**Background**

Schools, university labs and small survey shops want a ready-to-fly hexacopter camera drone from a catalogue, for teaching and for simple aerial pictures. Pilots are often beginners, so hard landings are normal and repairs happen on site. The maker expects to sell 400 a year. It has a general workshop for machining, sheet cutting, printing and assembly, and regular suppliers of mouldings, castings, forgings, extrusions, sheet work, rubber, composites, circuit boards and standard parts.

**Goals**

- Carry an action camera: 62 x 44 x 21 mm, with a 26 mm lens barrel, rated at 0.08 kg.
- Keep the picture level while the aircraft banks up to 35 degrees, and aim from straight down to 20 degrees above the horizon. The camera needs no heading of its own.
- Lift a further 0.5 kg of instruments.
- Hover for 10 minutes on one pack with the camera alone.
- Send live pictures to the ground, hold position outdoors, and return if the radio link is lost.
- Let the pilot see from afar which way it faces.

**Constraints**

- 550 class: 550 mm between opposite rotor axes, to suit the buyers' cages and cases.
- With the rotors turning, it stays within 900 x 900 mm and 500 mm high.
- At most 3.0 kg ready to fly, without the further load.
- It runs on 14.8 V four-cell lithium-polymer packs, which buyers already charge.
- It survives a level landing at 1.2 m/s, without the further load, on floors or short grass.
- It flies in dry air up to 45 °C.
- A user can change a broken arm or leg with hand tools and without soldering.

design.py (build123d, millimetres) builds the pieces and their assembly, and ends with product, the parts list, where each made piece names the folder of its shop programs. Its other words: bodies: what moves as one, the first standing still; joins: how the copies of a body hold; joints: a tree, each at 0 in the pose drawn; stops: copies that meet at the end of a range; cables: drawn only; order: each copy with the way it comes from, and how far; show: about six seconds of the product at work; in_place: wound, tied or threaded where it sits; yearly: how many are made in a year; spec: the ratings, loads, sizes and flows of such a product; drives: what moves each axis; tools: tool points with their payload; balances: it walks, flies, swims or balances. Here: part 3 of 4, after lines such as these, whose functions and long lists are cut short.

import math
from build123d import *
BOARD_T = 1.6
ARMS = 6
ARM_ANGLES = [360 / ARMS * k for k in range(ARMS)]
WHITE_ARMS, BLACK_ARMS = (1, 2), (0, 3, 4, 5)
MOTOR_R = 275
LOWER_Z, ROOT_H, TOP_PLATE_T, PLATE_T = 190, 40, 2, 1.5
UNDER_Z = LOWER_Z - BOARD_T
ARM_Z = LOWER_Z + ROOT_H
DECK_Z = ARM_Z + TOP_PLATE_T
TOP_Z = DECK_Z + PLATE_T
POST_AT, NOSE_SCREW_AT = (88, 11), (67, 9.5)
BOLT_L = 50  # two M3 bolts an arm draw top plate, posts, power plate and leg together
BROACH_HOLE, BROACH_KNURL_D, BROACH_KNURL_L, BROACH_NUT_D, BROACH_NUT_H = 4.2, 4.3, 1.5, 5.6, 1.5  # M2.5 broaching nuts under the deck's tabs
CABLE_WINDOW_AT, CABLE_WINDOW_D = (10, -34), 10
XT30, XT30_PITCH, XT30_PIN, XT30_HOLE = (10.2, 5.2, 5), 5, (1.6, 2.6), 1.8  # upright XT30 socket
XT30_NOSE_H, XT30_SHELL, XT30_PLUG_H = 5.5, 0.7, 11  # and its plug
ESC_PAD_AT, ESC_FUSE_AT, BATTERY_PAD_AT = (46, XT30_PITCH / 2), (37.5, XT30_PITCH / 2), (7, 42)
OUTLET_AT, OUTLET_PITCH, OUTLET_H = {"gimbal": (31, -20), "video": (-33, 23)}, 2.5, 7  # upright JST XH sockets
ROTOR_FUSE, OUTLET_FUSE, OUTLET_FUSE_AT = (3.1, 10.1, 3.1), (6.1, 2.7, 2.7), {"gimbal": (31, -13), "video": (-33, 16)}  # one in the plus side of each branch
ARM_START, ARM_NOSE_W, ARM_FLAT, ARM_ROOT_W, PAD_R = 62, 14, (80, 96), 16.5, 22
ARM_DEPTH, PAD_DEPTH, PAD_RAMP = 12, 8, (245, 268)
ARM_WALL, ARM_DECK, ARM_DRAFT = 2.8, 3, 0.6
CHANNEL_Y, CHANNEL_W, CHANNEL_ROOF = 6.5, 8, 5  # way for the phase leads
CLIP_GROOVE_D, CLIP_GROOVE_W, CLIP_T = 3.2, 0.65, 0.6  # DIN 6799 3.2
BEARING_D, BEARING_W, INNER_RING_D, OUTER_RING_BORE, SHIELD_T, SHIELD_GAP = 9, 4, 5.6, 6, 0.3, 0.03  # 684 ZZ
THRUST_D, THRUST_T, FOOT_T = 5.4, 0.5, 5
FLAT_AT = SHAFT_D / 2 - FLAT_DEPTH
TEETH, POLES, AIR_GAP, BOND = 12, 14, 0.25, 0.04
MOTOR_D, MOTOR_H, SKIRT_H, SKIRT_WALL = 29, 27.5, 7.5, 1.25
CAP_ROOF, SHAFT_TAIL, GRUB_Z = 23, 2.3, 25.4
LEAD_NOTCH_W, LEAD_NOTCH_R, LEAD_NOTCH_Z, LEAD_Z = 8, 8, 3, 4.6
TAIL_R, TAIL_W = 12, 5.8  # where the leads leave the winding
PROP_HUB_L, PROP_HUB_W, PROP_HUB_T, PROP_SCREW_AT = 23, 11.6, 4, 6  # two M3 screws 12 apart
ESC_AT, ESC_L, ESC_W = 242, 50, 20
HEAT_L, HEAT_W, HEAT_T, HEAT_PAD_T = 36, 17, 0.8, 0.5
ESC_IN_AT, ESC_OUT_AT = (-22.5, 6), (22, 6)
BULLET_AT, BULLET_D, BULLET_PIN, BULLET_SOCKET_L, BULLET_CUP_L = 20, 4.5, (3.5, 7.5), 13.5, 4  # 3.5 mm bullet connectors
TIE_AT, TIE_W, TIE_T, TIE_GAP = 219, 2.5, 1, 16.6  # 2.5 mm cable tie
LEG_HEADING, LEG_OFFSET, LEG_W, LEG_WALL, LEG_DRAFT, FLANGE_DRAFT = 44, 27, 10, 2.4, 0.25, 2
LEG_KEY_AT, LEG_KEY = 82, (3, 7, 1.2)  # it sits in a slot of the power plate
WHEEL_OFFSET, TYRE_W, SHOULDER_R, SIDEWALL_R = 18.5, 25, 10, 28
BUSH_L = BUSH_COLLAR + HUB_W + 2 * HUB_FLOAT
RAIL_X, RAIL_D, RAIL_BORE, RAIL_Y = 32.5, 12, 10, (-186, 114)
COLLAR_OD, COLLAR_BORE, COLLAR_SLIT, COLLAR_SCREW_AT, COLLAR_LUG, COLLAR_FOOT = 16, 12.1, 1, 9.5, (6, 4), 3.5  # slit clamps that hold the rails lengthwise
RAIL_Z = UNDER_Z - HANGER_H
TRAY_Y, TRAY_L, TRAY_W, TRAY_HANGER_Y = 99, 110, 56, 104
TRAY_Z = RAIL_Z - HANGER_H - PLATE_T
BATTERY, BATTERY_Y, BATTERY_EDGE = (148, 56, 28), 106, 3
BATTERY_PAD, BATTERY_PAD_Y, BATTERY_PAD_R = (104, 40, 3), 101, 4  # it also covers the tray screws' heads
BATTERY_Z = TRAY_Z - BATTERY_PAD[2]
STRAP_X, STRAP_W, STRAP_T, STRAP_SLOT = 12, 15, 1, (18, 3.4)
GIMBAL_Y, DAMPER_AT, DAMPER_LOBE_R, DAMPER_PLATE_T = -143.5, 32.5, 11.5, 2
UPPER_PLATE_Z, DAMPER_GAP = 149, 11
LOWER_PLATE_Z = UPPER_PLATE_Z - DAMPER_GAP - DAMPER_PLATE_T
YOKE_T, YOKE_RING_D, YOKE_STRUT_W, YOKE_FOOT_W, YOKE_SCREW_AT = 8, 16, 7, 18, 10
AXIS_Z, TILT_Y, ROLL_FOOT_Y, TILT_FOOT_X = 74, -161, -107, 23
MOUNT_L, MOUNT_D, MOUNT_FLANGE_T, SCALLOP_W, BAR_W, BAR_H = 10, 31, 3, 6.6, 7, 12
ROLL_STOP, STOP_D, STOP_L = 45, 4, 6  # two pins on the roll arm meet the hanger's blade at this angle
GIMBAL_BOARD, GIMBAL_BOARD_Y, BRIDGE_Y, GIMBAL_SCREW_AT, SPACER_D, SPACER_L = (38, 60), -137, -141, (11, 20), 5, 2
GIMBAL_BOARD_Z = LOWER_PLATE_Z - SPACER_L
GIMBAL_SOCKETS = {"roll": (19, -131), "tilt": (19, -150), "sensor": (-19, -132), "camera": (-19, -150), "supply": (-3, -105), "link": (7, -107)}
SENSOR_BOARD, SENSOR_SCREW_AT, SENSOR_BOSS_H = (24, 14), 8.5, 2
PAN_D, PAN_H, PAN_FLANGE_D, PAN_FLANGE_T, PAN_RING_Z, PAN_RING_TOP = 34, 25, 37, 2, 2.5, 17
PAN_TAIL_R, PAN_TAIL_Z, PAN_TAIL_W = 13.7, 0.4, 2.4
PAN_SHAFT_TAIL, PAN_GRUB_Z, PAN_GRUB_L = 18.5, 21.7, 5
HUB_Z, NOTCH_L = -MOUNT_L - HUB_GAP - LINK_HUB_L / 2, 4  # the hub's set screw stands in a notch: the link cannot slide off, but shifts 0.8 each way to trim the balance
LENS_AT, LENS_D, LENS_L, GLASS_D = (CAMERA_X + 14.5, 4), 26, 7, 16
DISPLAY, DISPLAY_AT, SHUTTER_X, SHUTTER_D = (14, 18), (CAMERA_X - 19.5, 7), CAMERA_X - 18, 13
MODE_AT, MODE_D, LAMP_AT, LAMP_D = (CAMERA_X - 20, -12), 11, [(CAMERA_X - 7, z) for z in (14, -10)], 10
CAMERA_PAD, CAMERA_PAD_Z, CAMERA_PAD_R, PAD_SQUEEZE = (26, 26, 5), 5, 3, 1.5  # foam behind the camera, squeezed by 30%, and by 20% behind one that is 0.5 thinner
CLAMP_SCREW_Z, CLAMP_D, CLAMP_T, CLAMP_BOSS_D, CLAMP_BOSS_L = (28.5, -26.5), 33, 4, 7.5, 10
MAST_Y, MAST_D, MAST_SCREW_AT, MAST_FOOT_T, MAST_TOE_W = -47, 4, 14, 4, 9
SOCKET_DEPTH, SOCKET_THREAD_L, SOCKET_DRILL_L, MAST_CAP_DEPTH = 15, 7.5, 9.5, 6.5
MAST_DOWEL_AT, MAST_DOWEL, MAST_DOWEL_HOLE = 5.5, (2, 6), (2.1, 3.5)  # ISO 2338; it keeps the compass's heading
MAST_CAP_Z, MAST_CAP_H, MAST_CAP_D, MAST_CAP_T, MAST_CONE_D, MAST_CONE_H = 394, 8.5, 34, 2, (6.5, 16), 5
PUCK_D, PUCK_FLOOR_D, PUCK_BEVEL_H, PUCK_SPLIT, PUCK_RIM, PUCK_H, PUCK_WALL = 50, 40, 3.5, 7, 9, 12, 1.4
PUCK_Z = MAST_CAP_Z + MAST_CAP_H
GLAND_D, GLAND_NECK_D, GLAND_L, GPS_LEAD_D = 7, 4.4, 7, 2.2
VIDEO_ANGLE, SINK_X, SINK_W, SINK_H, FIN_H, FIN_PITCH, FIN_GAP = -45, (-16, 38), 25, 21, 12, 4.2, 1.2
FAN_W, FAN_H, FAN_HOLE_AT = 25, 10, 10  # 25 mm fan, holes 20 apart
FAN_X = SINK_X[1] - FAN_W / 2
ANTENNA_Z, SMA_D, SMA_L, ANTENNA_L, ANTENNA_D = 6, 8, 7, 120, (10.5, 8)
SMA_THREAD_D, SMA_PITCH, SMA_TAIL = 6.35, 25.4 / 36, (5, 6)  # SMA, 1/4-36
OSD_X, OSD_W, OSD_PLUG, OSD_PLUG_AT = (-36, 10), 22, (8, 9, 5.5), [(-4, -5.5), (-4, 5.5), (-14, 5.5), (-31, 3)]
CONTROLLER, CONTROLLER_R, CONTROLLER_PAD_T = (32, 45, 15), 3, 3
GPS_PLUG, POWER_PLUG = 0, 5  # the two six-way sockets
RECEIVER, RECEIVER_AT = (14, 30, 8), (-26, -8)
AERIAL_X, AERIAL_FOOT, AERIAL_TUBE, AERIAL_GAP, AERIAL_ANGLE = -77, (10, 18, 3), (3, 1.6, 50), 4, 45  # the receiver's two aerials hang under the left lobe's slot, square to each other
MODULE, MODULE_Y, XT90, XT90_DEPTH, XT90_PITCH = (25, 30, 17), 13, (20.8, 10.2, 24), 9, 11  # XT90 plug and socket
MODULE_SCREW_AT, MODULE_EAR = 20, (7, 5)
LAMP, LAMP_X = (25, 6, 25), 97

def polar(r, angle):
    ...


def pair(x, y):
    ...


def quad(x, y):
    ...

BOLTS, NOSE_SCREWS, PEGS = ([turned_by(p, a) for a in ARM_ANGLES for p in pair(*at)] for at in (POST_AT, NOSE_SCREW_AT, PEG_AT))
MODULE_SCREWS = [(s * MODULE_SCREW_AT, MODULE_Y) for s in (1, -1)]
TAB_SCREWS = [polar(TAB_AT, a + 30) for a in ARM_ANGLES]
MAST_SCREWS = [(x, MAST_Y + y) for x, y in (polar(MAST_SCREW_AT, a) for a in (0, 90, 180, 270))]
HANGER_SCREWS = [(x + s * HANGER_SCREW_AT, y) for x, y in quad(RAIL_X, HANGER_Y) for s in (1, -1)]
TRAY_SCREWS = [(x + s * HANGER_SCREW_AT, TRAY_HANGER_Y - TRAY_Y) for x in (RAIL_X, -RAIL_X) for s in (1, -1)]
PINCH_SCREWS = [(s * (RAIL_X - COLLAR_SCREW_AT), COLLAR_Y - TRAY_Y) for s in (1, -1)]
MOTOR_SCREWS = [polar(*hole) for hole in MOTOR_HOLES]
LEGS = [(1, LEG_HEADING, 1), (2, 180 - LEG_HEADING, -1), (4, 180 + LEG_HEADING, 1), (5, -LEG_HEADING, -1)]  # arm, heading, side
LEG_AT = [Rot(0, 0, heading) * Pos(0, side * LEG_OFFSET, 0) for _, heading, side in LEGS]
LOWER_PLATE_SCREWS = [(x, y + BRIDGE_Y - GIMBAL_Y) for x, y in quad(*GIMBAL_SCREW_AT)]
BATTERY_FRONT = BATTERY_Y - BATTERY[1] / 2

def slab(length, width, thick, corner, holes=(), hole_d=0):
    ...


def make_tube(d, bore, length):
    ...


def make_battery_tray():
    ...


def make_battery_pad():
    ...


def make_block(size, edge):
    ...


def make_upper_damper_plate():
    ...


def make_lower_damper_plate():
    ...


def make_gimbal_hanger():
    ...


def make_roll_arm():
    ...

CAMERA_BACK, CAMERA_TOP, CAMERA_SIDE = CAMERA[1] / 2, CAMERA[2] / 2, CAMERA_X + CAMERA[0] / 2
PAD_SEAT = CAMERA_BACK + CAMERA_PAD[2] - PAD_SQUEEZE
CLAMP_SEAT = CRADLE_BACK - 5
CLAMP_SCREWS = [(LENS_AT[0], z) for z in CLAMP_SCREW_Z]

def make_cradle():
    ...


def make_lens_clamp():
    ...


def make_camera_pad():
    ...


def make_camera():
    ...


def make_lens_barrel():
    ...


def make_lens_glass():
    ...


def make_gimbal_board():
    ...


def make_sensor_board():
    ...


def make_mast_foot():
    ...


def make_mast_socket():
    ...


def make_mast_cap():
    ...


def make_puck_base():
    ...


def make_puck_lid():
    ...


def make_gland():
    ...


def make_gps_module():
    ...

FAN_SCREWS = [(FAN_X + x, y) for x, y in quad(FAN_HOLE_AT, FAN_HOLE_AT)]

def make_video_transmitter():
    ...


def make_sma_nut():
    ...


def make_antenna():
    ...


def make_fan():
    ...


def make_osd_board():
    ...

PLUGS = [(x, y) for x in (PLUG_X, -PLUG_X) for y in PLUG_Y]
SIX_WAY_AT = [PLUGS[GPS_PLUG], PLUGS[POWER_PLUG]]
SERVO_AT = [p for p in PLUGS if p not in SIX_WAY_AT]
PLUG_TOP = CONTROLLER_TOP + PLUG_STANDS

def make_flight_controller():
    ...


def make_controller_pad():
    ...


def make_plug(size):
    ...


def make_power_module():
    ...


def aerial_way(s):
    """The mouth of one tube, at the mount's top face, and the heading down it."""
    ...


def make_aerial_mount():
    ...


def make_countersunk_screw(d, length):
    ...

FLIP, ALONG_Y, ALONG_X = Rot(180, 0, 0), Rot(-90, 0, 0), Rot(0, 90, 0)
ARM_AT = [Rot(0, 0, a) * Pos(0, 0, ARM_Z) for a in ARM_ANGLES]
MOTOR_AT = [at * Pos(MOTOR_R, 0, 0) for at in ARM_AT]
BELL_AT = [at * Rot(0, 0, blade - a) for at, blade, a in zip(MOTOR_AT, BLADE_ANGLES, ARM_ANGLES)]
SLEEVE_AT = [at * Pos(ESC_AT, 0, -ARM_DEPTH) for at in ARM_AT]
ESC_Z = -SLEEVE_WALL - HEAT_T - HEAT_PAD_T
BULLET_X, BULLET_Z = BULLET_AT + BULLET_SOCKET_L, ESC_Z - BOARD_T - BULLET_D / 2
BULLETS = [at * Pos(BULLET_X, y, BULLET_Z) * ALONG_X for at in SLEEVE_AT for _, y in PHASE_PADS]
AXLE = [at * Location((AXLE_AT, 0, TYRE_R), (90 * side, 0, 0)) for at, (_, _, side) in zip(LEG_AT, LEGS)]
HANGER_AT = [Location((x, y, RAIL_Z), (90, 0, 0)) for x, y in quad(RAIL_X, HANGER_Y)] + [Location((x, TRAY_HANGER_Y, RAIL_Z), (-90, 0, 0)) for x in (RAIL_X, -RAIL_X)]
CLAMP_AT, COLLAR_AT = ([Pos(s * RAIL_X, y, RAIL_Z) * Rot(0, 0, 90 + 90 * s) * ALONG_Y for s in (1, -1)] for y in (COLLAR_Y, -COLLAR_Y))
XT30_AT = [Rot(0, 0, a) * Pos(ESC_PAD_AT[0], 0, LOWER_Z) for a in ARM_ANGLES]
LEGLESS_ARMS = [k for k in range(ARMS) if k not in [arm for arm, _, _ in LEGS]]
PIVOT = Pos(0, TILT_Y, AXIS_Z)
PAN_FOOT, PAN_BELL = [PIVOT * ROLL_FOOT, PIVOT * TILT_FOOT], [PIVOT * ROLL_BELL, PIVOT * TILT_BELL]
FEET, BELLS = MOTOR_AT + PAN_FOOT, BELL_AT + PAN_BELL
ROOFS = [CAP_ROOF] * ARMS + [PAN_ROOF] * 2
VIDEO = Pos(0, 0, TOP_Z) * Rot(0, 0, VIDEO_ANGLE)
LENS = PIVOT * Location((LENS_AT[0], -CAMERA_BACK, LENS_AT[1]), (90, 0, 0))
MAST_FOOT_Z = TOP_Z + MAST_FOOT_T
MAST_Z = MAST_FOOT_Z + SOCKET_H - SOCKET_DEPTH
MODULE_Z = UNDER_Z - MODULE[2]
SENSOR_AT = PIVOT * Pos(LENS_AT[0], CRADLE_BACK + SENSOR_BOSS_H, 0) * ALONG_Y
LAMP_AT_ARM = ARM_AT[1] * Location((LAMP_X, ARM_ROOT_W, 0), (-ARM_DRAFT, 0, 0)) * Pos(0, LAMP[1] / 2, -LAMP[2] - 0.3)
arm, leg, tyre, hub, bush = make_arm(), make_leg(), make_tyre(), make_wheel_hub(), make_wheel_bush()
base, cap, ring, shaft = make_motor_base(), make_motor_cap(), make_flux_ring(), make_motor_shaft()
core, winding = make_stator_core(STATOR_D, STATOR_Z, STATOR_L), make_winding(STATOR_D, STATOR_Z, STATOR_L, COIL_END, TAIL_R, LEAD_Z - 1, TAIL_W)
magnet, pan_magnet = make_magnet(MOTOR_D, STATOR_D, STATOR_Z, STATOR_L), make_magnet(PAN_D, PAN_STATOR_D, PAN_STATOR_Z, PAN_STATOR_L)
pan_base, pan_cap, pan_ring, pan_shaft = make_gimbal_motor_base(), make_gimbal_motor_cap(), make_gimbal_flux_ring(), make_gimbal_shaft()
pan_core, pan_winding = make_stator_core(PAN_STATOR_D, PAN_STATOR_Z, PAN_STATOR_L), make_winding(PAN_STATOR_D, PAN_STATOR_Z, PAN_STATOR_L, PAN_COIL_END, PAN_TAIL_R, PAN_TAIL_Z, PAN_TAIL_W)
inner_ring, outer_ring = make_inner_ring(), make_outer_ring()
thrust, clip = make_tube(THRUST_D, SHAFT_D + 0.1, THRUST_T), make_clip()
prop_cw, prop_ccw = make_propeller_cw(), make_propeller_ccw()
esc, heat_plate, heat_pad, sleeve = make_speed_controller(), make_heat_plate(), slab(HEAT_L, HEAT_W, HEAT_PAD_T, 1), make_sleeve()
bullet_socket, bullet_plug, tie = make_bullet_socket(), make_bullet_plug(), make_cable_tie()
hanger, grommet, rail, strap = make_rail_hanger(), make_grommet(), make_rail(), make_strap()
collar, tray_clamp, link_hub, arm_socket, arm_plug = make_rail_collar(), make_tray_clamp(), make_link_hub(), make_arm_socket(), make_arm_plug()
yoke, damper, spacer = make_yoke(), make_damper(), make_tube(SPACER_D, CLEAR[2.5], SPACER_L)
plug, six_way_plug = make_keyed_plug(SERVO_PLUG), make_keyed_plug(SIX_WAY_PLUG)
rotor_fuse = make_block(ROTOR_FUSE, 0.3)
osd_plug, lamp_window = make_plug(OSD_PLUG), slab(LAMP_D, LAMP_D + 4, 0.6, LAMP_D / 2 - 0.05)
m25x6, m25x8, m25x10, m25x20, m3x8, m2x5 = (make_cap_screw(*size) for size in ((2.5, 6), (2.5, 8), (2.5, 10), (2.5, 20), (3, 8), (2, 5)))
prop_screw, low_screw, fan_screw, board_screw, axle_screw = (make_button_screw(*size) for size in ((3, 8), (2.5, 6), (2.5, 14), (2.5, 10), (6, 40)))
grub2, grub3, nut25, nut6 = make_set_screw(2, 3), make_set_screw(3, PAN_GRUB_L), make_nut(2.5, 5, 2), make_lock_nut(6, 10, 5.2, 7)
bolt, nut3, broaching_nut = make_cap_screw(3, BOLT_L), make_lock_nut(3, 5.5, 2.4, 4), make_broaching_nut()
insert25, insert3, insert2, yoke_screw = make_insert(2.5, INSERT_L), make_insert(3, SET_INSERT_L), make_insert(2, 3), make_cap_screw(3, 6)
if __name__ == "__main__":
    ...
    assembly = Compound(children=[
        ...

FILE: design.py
        *[Pos(*p, LOWER_Z) * m25x6 for p in HANGER_SCREWS + MODULE_SCREWS],  # Frame screw
        *[Pos(*p, TOP_Z) * m25x6 for k, p in enumerate(TAB_SCREWS) if k != 4],  # Frame screw
        *[Pos(*p, DECK_Z) * bolt for p in BOLTS],  # Arm bolt
        *[Pos(*p, UNDER_Z) * FLIP * nut3 for k in LEGLESS_ARMS for p in BOLTS[2 * k:2 * k + 2]],  # Arm nut
        *[Pos(*p, ARM_Z) * broaching_nut for p in TAB_SCREWS],  # Broaching nut
        *[Pos(*p, DECK_Z) * FLIP * nut25 for p in MAST_SCREWS[:3]],  # Nut M2.5

        *[at * base for at in MOTOR_AT],  # Motor base
        *[at * core for at in MOTOR_AT],  # Stator core
        *[at * winding for at in MOTOR_AT],  # Stator winding
        *[at * cap for at in BELL_AT],  # Motor cap
        *[at * ring for at in BELL_AT],  # Flux ring
        *[at * Rot(0, 0, 360 / POLES * i) * magnet for at in BELL_AT for i in range(POLES)],  # Magnet
        *[at * shaft for at in BELL_AT],  # Motor shaft
        *[at * Pos(0, FLAT_AT + 3, GRUB_Z) * ALONG_Y * grub2 for at in BELL_AT],  # Grub screw M2
        *[at * Pos(0, 0, z) * outer_ring for at, roof in zip(FEET, ROOFS) for z in (0, roof - THRUST_T - BEARING_W)],  # Bearing outer ring
        *[at * Pos(0, 0, z) * inner_ring for at, roof in zip(FEET, ROOFS) for z in (0, roof - THRUST_T - BEARING_W)],  # Bearing inner ring
        *[at * Pos(0, 0, z - THRUST_T) * thrust for at, roof in zip(BELLS, ROOFS) for z in (0, roof)],  # Thrust washer
        *[at * Pos(0, 0, -THRUST_T - CLIP_T) * clip for at in BELLS],  # E-clip
        *[at * Pos(*p, -ARM_DECK) * FLIP * m3x8 for at in MOTOR_AT for p in MOTOR_SCREWS],  # Motor screw
        *[at * Pos(0, 0, MOTOR_H) * prop_cw for at in BELL_AT[0::2]],  # Propeller CW
        *[at * Pos(0, 0, MOTOR_H) * prop_ccw for at in BELL_AT[1::2]],  # Propeller CCW
        *[at * Pos(s * PROP_SCREW_AT, 0, MOTOR_H + PROP_HUB_T) * prop_screw for at in BELL_AT for s in (1, -1)],  # Propeller screw
        *[at * Pos(0, 0, ESC_Z) * FLIP * esc for at in SLEEVE_AT],  # Speed controller
        *[at * Pos(0, 0, ESC_Z) * heat_pad for at in SLEEVE_AT],  # Thermal pad
        *[at * Pos(0, 0, ESC_Z + HEAT_PAD_T) * heat_plate for at in SLEEVE_AT],  # Heat plate
        *[at * sleeve for at in SLEEVE_AT],  # Sleeve
        *[at * bullet_socket for at in BULLETS],  # Bullet socket
        *[at * bullet_plug for at in BULLETS],  # Bullet plug
        *[at * Pos(TIE_AT, 0, 0) * tie for at in ARM_AT],  # Cable tie
        *[at * arm_socket for at in XT30_AT],  # Arm socket
        *[at * Pos(0, 0, XT30[2]) * arm_plug for at in XT30_AT],  # Arm plug
        *[Rot(0, 0, a) * Pos(*ESC_FUSE_AT, LOWER_Z) * rotor_fuse for a in ARM_ANGLES],  # Rotor fuse
        Pos(*OUTLET_FUSE_AT["gimbal"], LOWER_Z) * make_block(OUTLET_FUSE, 0.3),  # Gimbal fuse-1
        Pos(*OUTLET_FUSE_AT["video"], LOWER_Z) * make_block(OUTLET_FUSE, 0.3),  # Overlay fuse-1

        *[at * leg for at in LEG_AT],  # Leg
        *[at * Pos(0, 0, WHEEL_OFFSET) * tyre for at in AXLE],  # Tyre
        *[at * Pos(0, 0, WHEEL_OFFSET) * hub for at in AXLE],  # Wheel hub
        *[at * Pos(0, 0, LEG_W / 2) * bush for at in AXLE],  # Wheel bush
        *[at * Pos(0, 0, LEG_W / 2 + BUSH_L) * axle_screw for at in AXLE],  # Axle screw
        *[at * Pos(0, 0, -LEG_W / 2) * FLIP * nut6 for at in AXLE],  # Axle nut

        *[at * hanger for at in HANGER_AT],  # Rail hanger
        *[at * grommet for at in HANGER_AT],  # Grommet
        *[Pos(x, RAIL_Y[0], RAIL_Z) * ALONG_Y * rail for x in (RAIL_X, -RAIL_X)],  # Rail
        Pos(0, TRAY_Y, TRAY_Z) * make_battery_tray(),  # Battery tray-1
        *[Pos(x, TRAY_Y + y, TRAY_Z) * FLIP * low_screw for x, y in TRAY_SCREWS],  # Tray screw
        *[at * tray_clamp for at in CLAMP_AT],  # Tray clamp
        *[Pos(x, TRAY_Y + y, TRAY_Z) * FLIP * m25x20 for x, y in PINCH_SCREWS],  # Tray clamp screw
        *[at * collar for at in COLLAR_AT],  # Rail collar
        *[at * Pos(COLLAR_SCREW_AT, COLLAR_FOOT, 0) * ALONG_Y * m25x8 for at in COLLAR_AT],  # Collar screw
        Pos(0, BATTERY_PAD_Y, BATTERY_Z) * make_battery_pad(),  # Battery pad-1
        Pos(0, BATTERY_Y, BATTERY_Z - BATTERY[2]) * make_block(BATTERY, BATTERY_EDGE),  # Battery-1
        *[Pos(x, BATTERY_Y, BATTERY_Z) * strap for x in (STRAP_X, -STRAP_X)],  # Strap
        Pos(0, MODULE_Y, MODULE_Z) * make_power_module(),  # Power module-1
        Pos(0, MODULE_Y, MODULE_Z + XT90_DEPTH - XT90[2]) * make_plug(XT90),  # Battery plug-1

        *[Pos(0, GIMBAL_Y, UPPER_PLATE_Z) * Rot(0, 0, a) * Pos(0, -DAMPER_AT, 0) * yoke for a in (0, 180)],  # Yoke
        *[Pos(x, GIMBAL_Y + y, UPPER_PLATE_Z) * insert3 for x, y in pair(0, -YOKE_SCREW_AT)],  # Insert M3
        *[Pos(x, GIMBAL_Y + y, UPPER_PLATE_Z + DAMPER_PLATE_T) * yoke_screw for x, y in pair(0, -YOKE_SCREW_AT)],  # Yoke screw
        Pos(0, GIMBAL_Y, UPPER_PLATE_Z) * make_upper_damper_plate(),  # Upper damper plate-1
        Pos(0, GIMBAL_Y, LOWER_PLATE_Z) * make_lower_damper_plate(),  # Lower damper plate-1
        *[Pos(x, GIMBAL_Y + y, UPPER_PLATE_Z - DAMPER_GAP / 2) * damper for x, y in quad(DAMPER_AT, DAMPER_AT)],  # Damper
        Pos(0, GIMBAL_BOARD_Y, GIMBAL_BOARD_Z) * FLIP * make_gimbal_board(),  # Gimbal board-1
        *[Pos(x, GIMBAL_Y + y, GIMBAL_BOARD_Z) * spacer for x, y in LOWER_PLATE_SCREWS],  # Spacer
        *[Pos(x, GIMBAL_Y + y, LOWER_PLATE_Z + DAMPER_PLATE_T) * board_screw for x, y in LOWER_PLATE_SCREWS],  # Hanger screw
        *[Pos(x, GIMBAL_Y + y, GIMBAL_BOARD_Z - BOARD_T) * insert25 for x, y in LOWER_PLATE_SCREWS],  # Insert M2.5
        PIVOT * make_gimbal_hanger(),  # Gimbal hanger-1
        PIVOT * make_roll_arm(),  # Roll arm-1
        PIVOT * make_cradle(),  # Cradle-1
        *[at * pan_base for at in PAN_FOOT],  # Gimbal motor base
        *[at * pan_core for at in PAN_FOOT],  # Gimbal stator core
        *[at * pan_winding for at in PAN_FOOT],  # Gimbal stator winding
        *[at * pan_cap for at in PAN_BELL],  # Gimbal motor cap
        *[at * pan_ring for at in PAN_BELL],  # Gimbal flux ring
        *[at * Rot(0, 0, 360 / POLES * i) * pan_magnet for at in PAN_BELL for i in range(POLES)],  # Gimbal magnet
        *[at * pan_shaft for at in PAN_BELL],  # Gimbal shaft
        *[at * Pos(0, FLAT_AT + PAN_GRUB_L, z) * ALONG_Y * grub3 for at in PAN_BELL for z in (PAN_GRUB_Z, HUB_Z)],  # Grub screw M3
        *[at * Pos(0, 0, HUB_Z) * link_hub for at in PAN_BELL],  # Link hub
        *[at * Pos(*p, -MOUNT_FLANGE_T - 0.5) * FLIP * m3x8 for at in PAN_FOOT for p in MOTOR_SCREWS],  # Motor screw
        PIVOT * Pos(LENS_AT[0], PAD_SEAT - CAMERA_PAD[2], CAMERA_PAD_Z) * ALONG_Y * make_camera_pad(),  # Camera pad-1
        PIVOT * make_camera(),  # Camera-1
        LENS * make_lens_barrel(),  # Lens barrel-1
        LENS * make_lens_glass(),  # Lens glass-1
        PIVOT * Pos(DISPLAY_AT[0], -CAMERA_BACK, DISPLAY_AT[1]) * ALONG_Y * slab(*DISPLAY, 0.6, 1),  # Camera display-1
        *[PIVOT * Pos(x, -CAMERA_BACK, z) * ALONG_Y * lamp_window for x, z in LAMP_AT],  # Camera window
        PIVOT * make_lens_clamp(),  # Lens clamp-1

        *[PIVOT * Pos(x, CLAMP_BOSS_L - CLAMP_T - CAMERA_BACK, z) * ALONG_Y * insert25 for x, z in CLAMP_SCREWS],  # Insert M2.5
        *[PIVOT * Pos(x, CLAMP_SEAT, z) * ALONG_Y * m25x20 for x, z in CLAMP_SCREWS],  # Clamp screw
        SENSOR_AT * make_sensor_board(),  # Sensor board-1
        *[SENSOR_AT * Pos(s * SENSOR_SCREW_AT, 0, 0) * insert2 for s in (1, -1)],  # Insert M2
        *[SENSOR_AT * Pos(s * SENSOR_SCREW_AT, 0, BOARD_T) * m2x5 for s in (1, -1)],  # Sensor screw

        Pos(0, MAST_Y, TOP_Z) * make_mast_foot(),  # Mast foot-1
        Pos(0, MAST_Y, MAST_FOOT_Z) * make_mast_socket(),  # Mast socket-1
        Pos(0, MAST_Y, TOP_Z + 0.1) * FLIP * make_countersunk_screw(3, 10),  # Socket screw-1
        Pos(0, MAST_Y + MAST_DOWEL_AT, MAST_FOOT_Z - MAST_DOWEL[1] / 2) * make_tube(MAST_DOWEL[0], 0, MAST_DOWEL[1]),  # Mast dowel-1
        *[Pos(*p, MAST_FOOT_Z) * m25x8 for p in MAST_SCREWS[:3]],  # Screw M2.5x8
        Pos(*MAST_SCREWS[3], MAST_FOOT_Z) * m25x10,  # Screw M2.5x10-1
        Pos(0, MAST_Y, MAST_Z) * make_tube(MAST_D, 0, MAST_CAP_Z + MAST_CAP_DEPTH - MAST_Z),  # Mast-1
        Pos(0, MAST_Y, MAST_CAP_Z) * make_mast_cap(),  # Mast cap-1
        Pos(0, MAST_Y, PUCK_Z) * make_puck_base(),  # Puck base-1
        Pos(0, MAST_Y, PUCK_Z) * make_puck_lid(),  # Puck lid-1
        Pos(0, MAST_Y, PUCK_Z + PUCK_WALL) * make_gps_module(),  # GPS module-1
        Location((0, MAST_Y - PUCK_D / 2, PUCK_Z + PUCK_SPLIT), (90, 0, 0)) * make_gland(),  # Gland-1

        VIDEO * make_video_transmitter(),  # Video transmitter-1
        VIDEO * Pos(FAN_X, 0, SINK_H) * make_fan(),  # Fan-1
        *[VIDEO * Pos(*p, SINK_H + FAN_H) * fan_screw for p in FAN_SCREWS],  # Fan screw
        VIDEO * Pos(SINK_X[1], 0, ANTENNA_Z) * ALONG_X * make_sma_nut(),  # Antenna nut-1
        VIDEO * Pos(SINK_X[1] + SMA_L, 0, ANTENNA_Z) * ALONG_X * make_antenna(),  # Antenna-1
        VIDEO * Pos(0, 0, SINK_H) * make_osd_board(),  # Overlay board-1
        *[VIDEO * Pos(*p, SINK_H + BOARD_T) * osd_plug for p in OSD_PLUG_AT],  # Overlay plug
        Pos(0, 0, LOWER_Z) * make_controller_pad(),  # Controller pad-1
        Pos(0, 0, LOWER_Z + CONTROLLER_PAD_T) * make_flight_controller(),  # Flight controller-1
        *[Pos(*p, PLUG_TOP) * plug for p in SERVO_AT],  # Servo plug
        *[Pos(*p, PLUG_TOP) * six_way_plug for p in SIX_WAY_AT],  # Six-way plug
        Pos(*RECEIVER_AT, LOWER_Z) * make_block(RECEIVER, 1),  # Receiver-1
        Pos(AERIAL_X, 0, UNDER_Z) * make_aerial_mount(),  # Aerial mount-1
        LAMP_AT_ARM * make_block(LAMP, 1),  # Status lamp-1
    ])


# ---------------------------------------------------------------- the product

X, Y, Z = (1, 0, 0), (0, 1, 0), (0, 0, 1)
NX, NY, NZ = (-1, 0, 0), (0, -1, 0), (0, 0, -1)
ROLL, TILT = ARMS, ARMS + 1  # the gimbal's motors follow the six rotor motors


def named(piece, *numbers):
    return [f"{piece}-{n}" for n in numbers]


def batch(piece, size, index, skip=0):
    """The index-th run of size copies."""
    return named(piece, *range(skip + size * index + 1, skip + size * (index + 1) + 1))


def where(at, point=(0, 0, 0)):
    return [round(v, 3) for v in (at * Pos(point)).position]


def way(at, direction):
    return [round(v, 4) for v in ((at * Pos(direction)).position - at.position).normalized()]


def put(copies, source, travel):
    return {"put": [copies] if isinstance(copies, str) else copies, "from": list(source), "travel": travel}


def group(name, first, *steps):
    return {"group": name, "steps": [{"put": [first]}, *steps]}


def motor_parts(m):
    kinds = ("Motor base", "Stator core", "Stator winding", "Motor cap", "Flux ring", "Motor shaft") if m < ARMS else (
        "Gimbal motor base", "Gimbal stator core", "Gimbal stator winding", "Gimbal motor cap", "Gimbal flux ring", "Gimbal shaft")
    parts = dict(zip(("base", "core", "winding", "cap", "ring", "shaft"), (f"{kind}-{m % ARMS + 1}" for kind in kinds)))
    return parts | {"magnets": batch("Magnet" if m < ARMS else "Gimbal magnet", POLES, m % ARMS), "grub": f"Grub screw M2-{m + 1}" if m < ARMS else f"Grub screw M3-{2 * (m - ARMS) + 1}",
                    "outer": batch("Bearing outer ring", 2, m), "inner": batch("Bearing inner ring", 2, m), "washers": batch("Thrust washer", 2, m), "clip": f"E-clip-{m + 1}",
                    "screws": batch("Motor screw", 4, m)}


MOTORS = [motor_parts(m) for m in range(ARMS + 2)]
STILL = [[p["base"], p["core"], p["winding"], *p["outer"], *p["screws"]] for p in MOTORS]
TURNING = [[p["cap"], p["ring"], p["shaft"], p["grub"], p["clip"], *p["magnets"], *p["inner"], *p["washers"]] for p in MOTORS]
ARM_COPY = {k: f"{colour} arm-{i + 1}" for colour, arms in (("Black", BLACK_ARMS), ("White", WHITE_ARMS)) for i, k in enumerate(arms)}
PROPELLER = [f"Propeller {'CCW' if k % 2 else 'CW'}-{k // 2 + 1}" for k in range(ARMS)]
HANGER_INSERTS, CLAMP_INSERTS = batch("Insert M2.5", 4, 0, 2 * ARMS), batch("Insert M2.5", 2, 0, 2 * ARMS + 4)
SERVO_PLUGS, SIX_WAY_PLUGS = batch("Servo plug", len(SERVO_AT), 0), batch("Six-way plug", len(SIX_WAY_AT), 0)
FUSES = [*batch("Rotor fuse", ARMS, 0), "Gimbal fuse-1", "Overlay fuse-1"]
CAMERA_UNIT = ["Camera-1", "Lens barrel-1", "Lens glass-1", "Camera display-1", *named("Camera window", 1, 2)]


def motor_joins(p):
    return [[p["core"], p["base"], "glue"], [p["ring"], p["cap"], "glue"], *[[magnet, p["ring"], "glue"] for magnet in p["magnets"]],
            *[[ring, p["base"], "press"] for ring in p["outer"]], [p["clip"], p["shaft"], "snap"]]


def motor_steps(m):
    p, up, down = MOTORS[m], way(FEET[m], Z), way(FEET[m], NZ)
    return group(f"motor {m + 1}", p["base"], put([p["outer"][0], p["inner"][0]], down, 6), put([p["outer"][1], p["inner"][1]], up, 6), put([p["core"], p["winding"]], up, 25),
                 group(f"spindle {m + 1}", p["shaft"], put(p["clip"], way(BELLS[m], NX), 8), put(p["washers"][0], up, 35)), put(f"@spindle {m + 1}", down, 35), put(p["washers"][1], up, 12),
                 group(f"bell {m + 1}", p["cap"], put(p["ring"], down, 5), put(p["magnets"][0::2], down, 16), put(p["magnets"][1::2], down, 16)),  # north poles first, then south poles
                 put(f"@bell {m + 1}", up, 30), put(p["grub"], way(BELLS[m], Y), 18))  # locked last, with shaft and bell pushed home: only the clip's 0.05 of end float is left


def arm_steps(k):
    n, out = k + 1, way(ARM_AT[k], X)
    return group(f"arm {n}", ARM_COPY[k], put(batch("Insert M2.5", 2, k), Z, 7), motor_steps(k), put(f"@motor {n}", Z, 6), put(MOTORS[k]["screws"], NZ, 14),
                 group(f"controller {n}", f"Speed controller-{n}", put(batch("Bullet socket", 3, k), NZ, 3), put(f"Thermal pad-{n}", Z, 3), put(f"Heat plate-{n}", Z, 3), put(f"Sleeve-{n}", out, 65)),
                 put(f"@controller {n}", NZ, 5), {"put": [f"Cable tie-{n}"], "in_place": "tied"}, put(batch("Bullet plug", 3, k), out, 14))


def wheel_steps(i):
    n, out = i + 1, way(AXLE[i], Z)
    return group(f"leg {n}", f"Leg-{n}", group(f"wheel {n}", f"Wheel hub-{n}", put(f"Tyre-{n}", out, 25), put(f"Wheel bush-{n}", way(AXLE[i], NZ), 25)), put(f"@wheel {n}", out, 10),
                 put(f"Axle screw-{n}", out, 40), put(f"Axle nut-{n}", way(AXLE[i], NZ), 6))


def leg_steps(i):
    """A leg slides in sideways over the rail, and rises until its key is home."""
    arm, heading, _ = LEGS[i]
    return [wheel_steps(i), {"put": [f"@leg {i + 1}"], "path": [[0, 0, -LEG_KEY[2] - 0.1], [math.copysign(60, polar(1, heading)[0]), 0, 0]]}, put(batch("Arm bolt", 2, arm), Z, BOLT_L + 2)]


def hanger_steps(n):
    return group(f"hanger {n}", f"Rail hanger-{n}", put(f"Grommet-{n}", Y, 12))


def lead(d, colour, *stops, at=Pos()):
    """A cable through (point, heading) or (point, heading, body), given in the frame at."""
    return {"d": d, "finish": f"{colour} rubber", "through": [[s[2] if len(s) > 2 else "frame", where(at, s[0]), way(at, s[1])] for s in stops]}


def to_plug(cable, n):
    """Leads a cable on over the flight controller and down into its plug n."""
    x, y = PLUGS[n]
    last = cable["through"][-1][1]
    u = Vector(x - last[0], y - last[1]).normalized()
    cable["through"] += [["frame", where(Pos(x - 7 * u.X, y - 7 * u.Y, PLUG_TOP + 7)), way(Pos(), u)], ["frame", [x, y, PLUG_TOP], list(NZ)]]
    return cable


def cores(cable, colours, first, last):
    """Splits a cable into single cores, side by side: one step "first" apart where they start, and "last" where they end."""
    stops, middle = cable["through"], (len(colours) - 1) / 2
    step = lambda i: Vector(first) + (Vector(last) - Vector(first)) * (i / (len(stops) - 1))
    return [{"d": cable["d"], "finish": f"{colour} rubber", "through": [[body, where(Pos(step(i) * (n - middle)), p), heading] for i, (body, p, heading) in enumerate(stops)]} for n, colour in enumerate(colours)]


def joined(first, second):
    return first | {"through": first["through"] + second["through"]}


PAD_Z = ESC_Z - ARM_DEPTH - BOARD_T
ESC_PLUG = (2, 3, 9, 8, 7, 1)


def arm_cables(k):
    at, cables = ARM_AT[k], []
    for j, colour in ((-1, "black"), (0, "red"), (1, "yellow")):
        y, side, low, pin = 1.9 * j, CHANNEL_Y + 1.9 * j, LEAD_Z - 11.4, j * ESC_OUT_AT[1]
        cup, bottom = ESC_AT + BULLET_X + BULLET_CUP_L, BULLET_Z - ARM_DEPTH
        cables.append(lead(1.8, colour, ((MOTOR_R - TAIL_R, y, LEAD_Z), NX), ((MOTOR_R - 15.5, y, LEAD_Z), NX), ((243, side, LEAD_Z), NX), ((237.3, side, LEAD_Z - 5.7), NZ), ((243, side, low), X), ((252, side, low), X),
                           ((266, y, low), X), ((cup + 1, y, low), X), ((cup + 6.5, (y + pin) / 2, (low + bottom) / 2), (0, 0.35 * j, -1)), ((cup, pin, bottom), NX), at=at))
    for s, colour in ((1, "red"), (-1, "black")):
        run, plug = -ARM_DEPTH - 1.5, XT30[2] + XT30_PLUG_H - ROOT_H
        cables.append(lead(2.4, colour, ((ESC_AT + ESC_IN_AT[0], s * ESC_IN_AT[1], PAD_Z - 1.2), NX), ((185, 2 * s, run), NX), ((115, 2 * s, run), NX), ((POST_AT[0], s * ESC_PAD_AT[1], run - 1), NX),
                           ((ESC_PAD_AT[0] + 9, s * ESC_PAD_AT[1], plug + 9), NX), ((ESC_PAD_AT[0], s * ESC_PAD_AT[1], plug), NZ), at=at))
    signal = lead(1.3, "yellow", ((ESC_AT + ESC_IN_AT[0], 0, PAD_Z - 0.65), NX), ((185, 0, -ARM_DEPTH - 2.2), NX), ((115, 0, -ARM_DEPTH - 2.2), NX), ((ARM_START, 0, -ARM_DEPTH - 3), NX), ((ESC_PAD_AT[0], 0, -ARM_DEPTH - 1), (-1, 0, 0.2)), at=at)
    return cables + [to_plug(signal, ESC_PLUG[k])]


PHASE_COLOURS = ("orange", "brown", "orange")
SOCKET_Z = GIMBAL_BOARD_Z - BOARD_T - 1.5
SOCKET = {name: (*p, SOCKET_Z) for name, p in GIMBAL_SOCKETS.items()}
OSD_TAIL, OSD_Z = OSD_PLUG_AT[-1][0] - OSD_PLUG[0] / 2, SINK_H + BOARD_T + OSD_PLUG[2] / 2


def from_overlay(d, colour, y):
    """Down from the overlay board's rear plug, through the gap between deck and top plate."""
    return lead(d, colour, ((OSD_TAIL, y, OSD_Z), NX), ((-57, y, 2), NZ), ((-57, y, -5), NZ), at=VIDEO)


def along_rail(aside):
    """The slack loop of the gimbal's harness, which rises beside the right rail."""
    return [((9 + aside, -80, 135), (0.25, 1, 0.45)), ((19 + aside, -58, 153), (0.2, 0.6, 0.8)), ((19 + aside, -45, 171), (-0.25, 0.55, 0.8))]


def gimbal_link(aside):
    (x, y, z), (u, v) = SOCKET["link"], CABLE_WINDOW_AT
    return [((x + aside, y, z), Y), *along_rail(aside), ((u + aside, v, UNDER_Z - 3), Z), ((u + aside, v, LOWER_Z + 4), Z)]


def aerial(s):
    """A coaxial lead from the receiver, past the arm's socket, through the lobe's slot and down its tube; the last 31 mm radiate."""
    (x, y), (mouth, heading) = RECEIVER_AT, aerial_way(s)
    mouth += Vector(AERIAL_X, 0, UNDER_Z)
    return lead(1.1, "black", ((x - RECEIVER[0] / 2, y - 2 + s, LOWER_Z + 5), NX), ((-ESC_PAD_AT[0], y - 2 + s, LOWER_Z + 7), NX), ((AERIAL_X + 9 + 2 * s, -4 * s, LOWER_Z + 9 + s), NX),
                (tuple(mouth - heading * 3), tuple(heading + Vector(0, 0, -0.6))), (tuple(mouth + heading * 2), tuple(heading)), (tuple(mouth + heading * (AERIAL_TUBE[2] - 2)), tuple(heading)))


def other_cables():
    puck, plug_z = PUCK_Z + PUCK_SPLIT, MODULE_Z + XT90_DEPTH - XT90[2]
    cables = [to_plug(lead(GPS_LEAD_D, "black", ((0, MAST_Y - 12.5, puck), NY), ((0, MAST_Y - PUCK_D / 2 - GLAND_L, puck), NY), ((0, -94, 396), NZ), ((0.5, -78, 374), (0.05, 0.7, -0.7)), ((3.6, -48.5, 342), (0.1, 0.5, -0.86)),
                           ((5, -43.5, 300), NZ), ((6.3, -43, 266), (0.1, 0, -1)), ((14, -41.5, 245), (0.65, -0.05, -0.75)), ((33, -47, 230), (0.5, -0.1, -0.85)), ((33, -37, 216), (-0.45, 0.9, 0))), GPS_PLUG)]
    for s, colour in ((1, "red"), (-1, "black")):
        pin = s * XT90_PITCH / 2
        cables += [lead(4.4, colour, ((3 * s - 55, BATTERY_FRONT, 140), NY), ((pin - 14, MODULE_Y + 16, 134), (0.6, -0.8, 0)), ((pin, MODULE_Y, plug_z), Z)),
                   lead(4.4, colour, ((s * BATTERY_PAD_AT[0], MODULE_Y + MODULE[1] / 2, UNDER_Z - 14), Y), ((s * BATTERY_PAD_AT[0], BATTERY_PAD_AT[1], UNDER_Z), Z))]
    cables += [
        to_plug(lead(1.6, "black", ((MODULE[0] / 2, MODULE_Y + 9, UNDER_Z - 8), X), ((21, 34, UNDER_Z - 8), Y), ((15, 56, LOWER_Z), Z), ((13, 42, 216), (-0.1, -1, 0.4))), POWER_PLUG),
        to_plug(lead(1.6, "black", ((LAMP_X - LAMP[0] / 2, ARM_ROOT_W + 3, -19), NX), ((55, 14, -14), (-1, -0.3, 0.1)), at=ARM_AT[1]), 4),
        to_plug(lead(1.6, "orange", ((RECEIVER_AT[0], RECEIVER_AT[1] + 12, LOWER_Z + RECEIVER[2]), Z)), 10), *map(aerial, (1, -1)),
        to_plug(joined(from_overlay(1.3, "black", 1), lead(1.3, "black", ((-34, 33, 218), (0.8, -0.6, 0)))), 11),
        *cores(joined(from_overlay(1.1, "red", 3), lead(1.1, "red", ((*OUTLET_AT["video"], LOWER_Z + OUTLET_H), NZ))), ("red", "black"), (0.8, 0.8, 0), (OUTLET_PITCH, 0, 0)),
        joined(from_overlay(1.3, "black", 5), lead(1.3, "black", ((-43, 15, 210), NY), ((-24, -28, 208), (0.9, -0.4, 0)), *[(p, [-v for v in heading]) for p, heading in gimbal_link(1)[::-1]])),
        to_plug(lead(1.4, "black", *gimbal_link(-1), ((CABLE_WINDOW_AT[0] - 2, CABLE_WINDOW_AT[1], 206), (-0.2, 0.1, 1))), 6),
        *cores(lead(1.4, "red", (SOCKET["supply"], Y), *along_rail(-4.5), *[((CABLE_WINDOW_AT[0], CABLE_WINDOW_AT[1] - 2.5, z), Z) for z in (UNDER_Z - 3, LOWER_Z + 4)], ((22, -27, 209), (0.6, 0.8, 0)),
                    ((*OUTLET_AT["gimbal"], LOWER_Z + OUTLET_H), NZ)), ("red", "black"), (OUTLET_PITCH, 0, 0), (OUTLET_PITCH, 0, 0)),
        lead(1.2, "red", ((FAN_X - FAN_W / 2, OSD_PLUG_AT[1][1], OSD_Z), NX), ((OSD_PLUG_AT[1][0] + OSD_PLUG[0] / 2, OSD_PLUG_AT[1][1], OSD_Z), NX), at=VIDEO),
        *[lead(1.1, colour, ((x, OSD_PLUG_AT[2][1] + OSD_PLUG[1] / 2, OSD_Z), Y), ((x, SINK_W / 2 + 4, OSD_Z - 6.5), NZ), ((x, SINK_W / 2 + 4, 8), NZ), ((x, SINK_W / 2, 4), NY), at=VIDEO)
          for x, colour in ((-11.5, "yellow"), (-13, "white"), (-14.5, "red"))],
        *cores(lead(0.8, "orange", ((0, ROLL_FOOT_Y + 1.1, AXIS_Z + PAN_TAIL_R), Z, "roll"), ((0, ROLL_FOOT_Y + 1.1, AXIS_Z + 21), Z, "roll"), ((14, -100, 113), (1, -0.2, 0.5)), ((31, -118, 123), (0, -1, 0.4)), (SOCKET["roll"], NX)),
               PHASE_COLOURS, (0.85, 0, 0), (0, -1, 0)),
        *cores(lead(0.8, "orange", ((TILT_FOOT_X + 1.1, TILT_Y + PAN_TAIL_R, AXIS_Z), Y, "roll"), ((TILT_FOOT_X + 1.1, -124, AXIS_Z), Y, "roll"), ((24, -113, AXIS_Z + 14), (-0.3, 0, 1), "roll"), ((25, -116, 104), (0.6, -0.6, 0.6)),
             ((37, -128, 106), (0.4, -0.9, 0.1)), ((38, -147, 119), (-0.4, -0.5, 0.75)), (SOCKET["tilt"], NX)), PHASE_COLOURS, (0, 0, 0.85), (0, -1, 0)),
        *cores(lead(0.6, "black", (where(SENSOR_AT, (0, -SENSOR_BOARD[1] / 2, BOARD_T + 1.5)), Z, "tilt"), ((-24, -133, 93), (-0.6, 0.7, 0)), ((-37, -119, 106), (-0.2, 0.1, 1)), ((-32, -129, 128), (0.7, -0.4, 0.5)), (SOCKET["sensor"], X)),
               ["black"] * 4, (1, 0, 0), (0, 1, 0)),
        lead(1.2, "black", ((LENS_AT[0], TILT_Y + CAMERA_BACK, AXIS_Z - 14), Y, "tilt"), ((LENS_AT[0] - 1, TILT_Y + CAMERA_BACK + 6, AXIS_Z - 14), (-0.3, 1, 0), "tilt"), ((-31, -131, 74), (-0.3, 0.2, 1)), ((-33, -134, 108), Z),
             ((-30, -146, 126), (0.5, -0.5, 0.7)), (SOCKET["camera"], X))]
    return cables


def made(folder, material, finish, **more):
    return {"folder": folder, "material": material, "finish": finish, **more}


def bought(name, finish, grams=None, material=None, **more):
    return {"bought": name, "finish": finish, **({"grams": grams} if grams else {}), **({"material": material} if material else {}), **more}


def thread(d, pitch, start, end, male=False):
    return {"male": male, "d": d, "pitch": pitch, "from": list(start), "to": list(end)}


LAMINATE = "phenolic laminate"
ALU, BLACK, ANODISED, GRAPHITE = "aluminium 6061-T6", "#1e1e1e plastic", "#181818 anodised aluminium", "#363636 plastic"
STATOR, PAN_STATOR = "wound stator 2212, 12 teeth, 680 rpm/V, 0.25 ohm, 14.8 V 15 A", "wound stator 2808, 12 teeth, 90 rpm/V, 14 ohm, 14.8 V 1 A"
ACTION_CAMERA, WHIP = "action camera with its own cell and video output", "5.8 GHz rod antenna with SMA nut"

product = {
    "name": "Hexacopter camera drone",
    "yearly": 400,
    "pieces": {
        "Power plate": made("power_plate", "FR4", "#262626 plastic"),
        "Top plate": made("top_plate", LAMINATE, "#262626 plastic"),
        "Deck": made("deck", LAMINATE, "#262626 plastic"),
        "Black arm": made("arm", "PA6-GF30", "#2a2a2a plastic"),
        "White arm": made("arm", "PA6-GF30", "#f4f3ef plastic"),
        "Motor base": made("motor_base", ALU, ANODISED, threads=[thread(3, 0.5, (*p, 0), (*p, FOOT_T)) for p in MOTOR_SCREWS]),
        "Motor cap": made("motor_cap", ALU, ANODISED),
        "Flux ring": made("flux_ring", "mild steel S235", "blackened steel"),
        "Motor shaft": made("motor_shaft", "stainless steel 420", "stainless steel"),
        "Propeller CW": made("propeller_cw", "PA6-GF30", "#202020 plastic"),
        "Propeller CCW": made("propeller_ccw", "PA6-GF30", "#202020 plastic"),
        "Speed controller": made("speed_controller", "FR4", "green plastic"),
        "Heat plate": made("heat_plate", "aluminium 5052-H32", "aluminium"),
        "Leg": made("leg", "aluminium A380", "aluminium"),
        "Tyre": made("tyre", "foam", "#262626 rubber"),  # firm closed-cell EVA with its own skin, 110 kg/m3 and 45 Shore C
        "Wheel hub": made("wheel_hub", ALU, "#8cc3d6 anodised aluminium"),
        "Wheel bush": made("wheel_bush", "brass C360", "brass"),
        "Rail hanger": made("rail_hanger", ALU, "#e0a050 anodised aluminium"),
        "Rail collar": made("rail_collar", ALU, ANODISED),
        "Tray clamp": made("tray_clamp", ALU, ANODISED),
        "Battery tray": made("battery_tray", LAMINATE, "#262626 plastic"),
        "Battery pad": made("battery_pad", "foam", "black foam"),
        "Controller pad": made("controller_pad", "foam", "grey foam"),
        "Camera pad": made("camera_pad", "foam", "black foam"),
        "Yoke": made("yoke", "PA12", GRAPHITE),
        "Upper damper plate": made("upper_damper_plate", LAMINATE, BLACK),
        "Lower damper plate": made("lower_damper_plate", LAMINATE, "#5c5c5c plastic"),
        "Gimbal board": made("gimbal_board", "FR4", "green plastic"),
        "Sensor board": made("sensor_board", "FR4", "green plastic"),
        "Gimbal hanger": made("gimbal_hanger", "PA12", GRAPHITE),
        "Roll arm": made("roll_arm", "PA12", GRAPHITE),
        "Cradle": made("cradle", "PA12", GRAPHITE),
        "Link hub": made("link_hub", ALU, "aluminium"),
        "Lens clamp": made("lens_clamp", "PA12", "#3f72b8 plastic"),
        "Gimbal motor base": made("gimbal_motor_base", ALU, ANODISED),
        "Gimbal motor cap": made("gimbal_motor_cap", ALU, "#303030 anodised aluminium"),
        "Gimbal flux ring": made("gimbal_flux_ring", "mild steel S235", "nickel"),
        "Gimbal shaft": made("gimbal_shaft", "stainless steel 420", "stainless steel"),
        "Mast foot": made("mast_foot", ALU, "aluminium"),
        "Mast socket": made("mast_socket", ALU, "aluminium"),
        "Mast cap": made("mast_cap", ALU, "aluminium"),
        "Puck base": made("puck_base", "PA12", "#2c2c30 plastic"),
        "Puck lid": made("puck_lid", "PA12", "#2e2a3c plastic"),

        "Stator core": bought(STATOR, "#2f8f46 paint", 14, "electrical steel M270-35A"),
        "Stator winding": bought(STATOR, "copper", 10, "copper"),
        "Gimbal stator core": bought(PAN_STATOR, "#2f8f46 paint", 12, "electrical steel M270-35A"),
        "Gimbal stator winding": bought(PAN_STATOR, "copper", 10, "copper"),
        "Magnet": bought("arc magnet NdFeB N42SH 12 x 4.4 x 1.9", "nickel", 0.76),
        "Gimbal magnet": bought("arc magnet NdFeB N42 8 x 5.4 x 1.4", "nickel", 0.46),
        "Bearing outer ring": {"bought": "BEARING 684"},
        "Bearing inner ring": {"bought": "BEARING 684"},
        "Thrust washer": bought("brass shim washer 4.1 x 5.4 x 0.5", "brass", 0.05, "brass C260"),
        "E-clip": {"bought": "DIN6799 3.2"},
        "Thermal pad": bought("silicone thermal pad 0.5 mm, adhesive", "grey rubber", 0.6, "silicone"),
        "Sleeve": bought("heat-shrink sleeve 20 x 65, adhesive-lined", "#b4b4b4 plastic", 2.2, "TPE"),
        "Bullet socket": bought("3.5 mm bullet socket 40 A, right-angle, for boards", "brass", 0.8, "brass C360"),
        "Bullet plug": bought("3.5 mm bullet plug 40 A, sleeved", "brass", 0.6, "brass C360"),
        "Arm socket": bought("XT30 socket 15 A, upright, for boards", BLACK, 1.1),
        "Arm plug": bought("XT30 plug 15 A", BLACK, 0.9),
        "Rotor fuse": bought("surface-mount fuse 20 A 32 V, 10.1 x 3.1 x 3.1", "white plastic", 0.3),
        "Gimbal fuse": bought("surface-mount fuse 3 A 32 V, 6.1 x 2.7 x 2.7", "white plastic", 0.1),
        "Overlay fuse": bought("surface-mount fuse 1 A 32 V, 6.1 x 2.7 x 2.7", "white plastic", 0.1),
        "Cable tie": bought("cable tie 2.5 x 120", BLACK, 0.3, "PA6", flexible=True),
        "Grommet": bought("rubber grommet for a 12 mm tube in a 15 x 5 eye", "black rubber", 1.6, "rubber EPDM"),
        "Damper": bought("hollow gimbal damper ball 16 x 18 for 8.5 mm holes, 100 g load", "#141414 rubber", 1.3, "silicone"),
        "Rail": bought("carbon tube 12 x 10 x 300", "#222222 plastic", 16),
        "Mast": bought("carbon rod 4", "#141414 plastic", 3),
        "Battery": bought("lithium-polymer pack 4S 14.8 V 5000 mAh 25C, with balance lead and thermistor", "#f5ec1c plastic", 500),
        "Battery plug": bought("XT90 plug 90 A", "#f08a1c plastic", 8),
        "Strap": bought("hook-and-loop strap 15 x 250", "black fabric", 3, "fabric"),
        "Power module": bought("power module 90 A with XT90 socket, current sensor and 5.3 V 2.25 A regulator, in a case with two tapped ears", BLACK, 24,
                               threads=[thread(2.5, 0.45, (x, 0, MODULE[2]), (x, 0, MODULE[2] - MODULE_EAR[1])) for x, _ in MODULE_SCREWS]),
        "Flight controller": bought("flight controller 5 V with gyros, accelerometers, barometer and low-battery protection", "#404044 plastic", 27),
        "Servo plug": bought("keyed servo plug 2.54 mm", BLACK, 0.4),
        "Six-way plug": bought("keyed six-way plug 1.25 mm", "white plastic", 0.3),
        "Receiver": bought("2.4 GHz receiver 5 V with two coaxial aerials", BLACK, 8),
        "Aerial mount": bought("self-adhesive V mount with two aerial tubes", BLACK, 1.2, "ABS"),
        "Status lamp": bought("status lamp module 5 V", "#e8c050 plastic", 8),
        "GPS module": bought("GPS and compass module 5 V with 25 mm patch antenna", "#c8b48c plastic", 16),
        "Gland": bought("strain relief for a 2.2 mm lead", "#a8c8c8 rubber", 0.3, "TPE"),
        "Video transmitter": bought("5.8 GHz 200 mW video transmitter 7 to 18 V with finned sink", "aluminium", 42, threads=[
            *[thread(2.5, 0.45, (*p, SINK_H), (*p, SINK_H - 6)) for p in FAN_SCREWS], thread(SMA_THREAD_D, SMA_PITCH, (SINK_X[1], 0, ANTENNA_Z), (SINK_X[1] + SMA_L - 1, 0, ANTENNA_Z), male=True)]),
        "Fan": bought("fan 25 x 25 x 10, 5 V 0.5 W", "#242424 plastic", 7),
        "Antenna": bought(WHIP, "#383838 plastic", 8),
        "Antenna nut": bought(WHIP, "#e8a070 paint", 2.2, "brass C360", threads=[thread(SMA_THREAD_D, SMA_PITCH, (0, 0, 0), (0, 0, SMA_L - 1))]),
        "Overlay board": bought("on-screen display module 7 to 18 V with 5 V fan outlet", "#50609c plastic", 7),
        "Overlay plug": bought("keyed six-way plug 1.25 mm with its header", "#f0d860 plastic", 0.4),
        "Camera": bought(ACTION_CAMERA, "#d8dad2 plastic", 66),
        "Lens barrel": bought(ACTION_CAMERA, "#202020 plastic", 6),
        "Lens glass": bought(ACTION_CAMERA, "#8c8c98 plastic", 1),
        "Camera display": bought(ACTION_CAMERA, "#8c9c84 plastic", 0.5),
        "Camera window": bought(ACTION_CAMERA, "#141414 plastic", 0.2),
        "Spacer": bought("nylon spacer 5 x 2.7 x 2", "white plastic", 0.05, "PA6"),
        "Broaching nut": bought("broaching nut M2.5 for laminate", "stainless steel", 0.3, "stainless steel 303", threads=[thread(2.5, 0.45, (0, 0, BROACH_KNURL_L), (0, 0, -BROACH_NUT_H))]),
        "Insert M2": {"bought": "INSERT M2x3"},
        "Insert M2.5": {"bought": "INSERT M2.5x5"},
        "Insert M3": {"bought": "INSERT M3x4"},
        **{name: bought(size, "stainless steel") for name, size in {
            "Frame screw": "ISO4762 M2.5x6", "Screw M2.5x8": "ISO4762 M2.5x8", "Screw M2.5x10": "ISO4762 M2.5x10", "Clamp screw": "ISO4762 M2.5x20",
            "Motor screw": "ISO4762 M3x8", "Yoke screw": "ISO4762 M3x6", "Sensor screw": "ISO4762 M2x5", "Propeller screw": "ISO7380 M3x8", "Tray screw": "ISO7380 M2.5x6", "Fan screw": "ISO7380 M2.5x14",
            "Hanger screw": "ISO7380 M2.5x10", "Axle screw": "ISO7380 M6x40", "Socket screw": "ISO10642 M3x10", "Grub screw M2": "ISO4026 M2x3", "Grub screw M3": "ISO4026 M3x5",
            "Arm bolt": "ISO4762 M3x50", "Arm nut": "ISO10511 M3", "Collar screw": "ISO4762 M2.5x8", "Tray clamp screw": "ISO4762 M2.5x20", "Mast dowel": "ISO2338 2x6",
            "Nut M2.5": "ISO4032 M2.5", "Axle nut": "ISO7040 M6"}.items()},
    },
    "bodies": {
        "frame": ["Power plate-1"],
        **{f"rotor {k + 1}": [*TURNING[k], PROPELLER[k], *batch("Propeller screw", 2, k)] for k in range(ARMS)},
        **{f"wheel {n}": [f"Tyre-{n}", f"Wheel hub-{n}"] for n in range(1, 5)},
        "roll": ["Roll arm-1", *STILL[ROLL], *STILL[TILT]],
        "tilt": ["Cradle-1", "Camera pad-1", *TURNING[TILT], *CAMERA_UNIT, "Grub screw M3-4", "Link hub-2", "Lens clamp-1", *CLAMP_INSERTS, *named("Clamp screw", 1, 2), "Sensor board-1",
                 *named("Insert M2", 1, 2), *named("Sensor screw", 1, 2)],
    },
    # Every screw and plain nut goes in with medium threadlocker; the axle and arm nuts lock by their nylon rings. Each rotor's bell is spun and balanced with a dab of putty.
    "joins": [
        *[join for p in MOTORS for join in motor_joins(p)],
        # The inserts are knurled and melted in, not pressed cold
        *[[insert, ARM_COPY[k], "press"] for k in range(ARMS) for insert in batch("Insert M2.5", 2, k)],
        *[[insert, "Gimbal hanger-1", "press"] for insert in HANGER_INSERTS],
        *[[insert, "Cradle-1", "press"] for insert in named("Insert M2", 1, 2)],
        *[[insert, "Lens clamp-1", "press"] for insert in CLAMP_INSERTS],
        *[[f"Insert M3-{n}", f"Yoke-{n}", "press"] for n in (1, 2)],
        # The broaching nuts' knurled shanks cut into the laminate
        *[[nut, "Top plate-1", "press"] for nut in batch("Broaching nut", len(TAB_SCREWS), 0)], ["Mast dowel-1", "Mast foot-1", "press"],
        # Plugs hold by their sprung contacts, and pull out by hand
        *[[f"Arm plug-{k + 1}", f"Arm socket-{k + 1}", "press"] for k in range(ARMS)],
        *[[f"Bullet plug-{n + 1}", f"Bullet socket-{n + 1}", "press"] for n in range(len(BULLETS))],
        *[[plug, "Flight controller-1", "press"] for plug in SERVO_PLUGS + SIX_WAY_PLUGS],
        ["Battery plug-1", "Power module-1", "press"],
        # The grommets only steady the rails. Collars and tray clamps stand against the frame's grommets from both ends, and hold rails and tray lengthwise
        *[[f"{clamp}-{n}", f"Rail-{n}", "clamp"] for clamp in ("Rail collar", "Tray clamp") for n in (1, 2)],
        *[[f"Grommet-{n}", f"Rail-{rail}", "press"] for n, rail in zip(range(1, 7), (1, 1, 2, 2, 1, 2))],
        # These are stuck with adhesive tape or their own adhesive face, and peel off
        *[[f"{a}-{k + 1}", f"{b}-{k + 1}", "glue"] for k in range(ARMS) for a, b in (("Thermal pad", "Speed controller"), ("Heat plate", "Thermal pad"), ("Sleeve", "Heat plate"))],
        *[[f"Sleeve-{k + 1}", ARM_COPY[k], "glue"] for k in range(ARMS)],
        ["Battery pad-1", "Battery tray-1", "glue"], ["Camera pad-1", "Cradle-1", "glue"], ["Controller pad-1", "Power plate-1", "glue"], ["Flight controller-1", "Controller pad-1", "glue"],
        ["Aerial mount-1", "Power plate-1", "glue"], ["Receiver-1", "Power plate-1", "glue"], ["Status lamp-1", ARM_COPY[1], "glue"], ["Puck base-1", "Mast cap-1", "glue"],
        ["GPS module-1", "Puck base-1", "glue"], ["Video transmitter-1", "Deck-1", "glue"], ["Overlay board-1", "Video transmitter-1", "glue"],
        ["Antenna-1", "Antenna nut-1", "press"],  # bought as one, with the nut crimped on
        # The camera is bought whole, with its lens and windows fixed in it by its maker
        ["Lens glass-1", "Lens barrel-1", "glue"], *[[part, "Camera-1", "glue"] for part in ("Lens barrel-1", "Camera display-1", *named("Camera window", 1, 2))],
        # Contact cement
        *[[f"Tyre-{n}", f"Wheel hub-{n}", "glue"] for n in range(1, 5)],
        # Epoxy. The mast is bonded in a jig that lines the cap's peg holes up with the socket's dowel hole, and the yokes in one that spaces them from the rails' ends
        ["Link hub-1", "Gimbal hanger-1", "glue"], ["Link hub-2", "Cradle-1", "glue"],
        *[[f"Yoke-{n}", f"Rail-{rail}", "glue"] for n in (1, 2) for rail in (1, 2)],
        ["Mast-1", "Mast socket-1", "glue"], ["Mast cap-1", "Mast-1", "glue"], ["Puck lid-1", "Puck base-1", "glue"],
        # Straps, ties and solder
        *[[strap, copy, "tie"] for strap in named("Strap", 1, 2) for copy in ("Battery-1", "Battery tray-1")],
        *[[f"Cable tie-{k + 1}", copy, "tie"] for k in range(ARMS) for copy in (f"Sleeve-{k + 1}", ARM_COPY[k])],
        *[[socket, f"Speed controller-{k + 1}", "solder"] for k in range(ARMS) for socket in batch("Bullet socket", 3, k)],
        *[[fuse, "Power plate-1", "solder"] for fuse in FUSES],
        *[[socket, "Power plate-1", "solder"] for socket in batch("Arm socket", ARMS, 0)],  # with the power module's leads, on the bare plate over a preheater
        *[[plug, "Overlay board-1", "solder"] for plug in batch("Overlay plug", len(OSD_PLUG_AT), 0)],  # only its header is soldered, and the plug pulls off
    ],
    "joints": [
        *[{"name": f"rotor {k + 1}", "type": "hinge", "on": "frame", "moves": f"rotor {k + 1}", "at": where(MOTOR_AT[k], (0, 0, MOTOR_H / 2)), "axis": Z if k % 2 else NZ} for k in range(ARMS)],
        {"name": "roll", "type": "hinge", "on": "frame", "moves": "roll", "at": where(FEET[ROLL], (0, 0, PAN_H / 2)), "axis": Y, "range": [-ROLL_STOP, ROLL_STOP]},
        {"name": "tilt", "type": "hinge", "on": "roll", "moves": "tilt", "at": where(FEET[TILT], (0, 0, PAN_H / 2)), "axis": NX, "range": [-90, 30]},
        *[{"name": f"wheel {i + 1}", "type": "hinge", "on": "frame", "moves": f"wheel {i + 1}", "at": where(at, (0, 0, WHEEL_OFFSET)), "axis": way(at, Z)} for i, at in enumerate(AXLE)],
    ],
    "stops": [{"joint": "roll", "at": s * ROLL_STOP, "between": ["Roll arm-1", "Gimbal hanger-1"]} for s in (1, -1)],
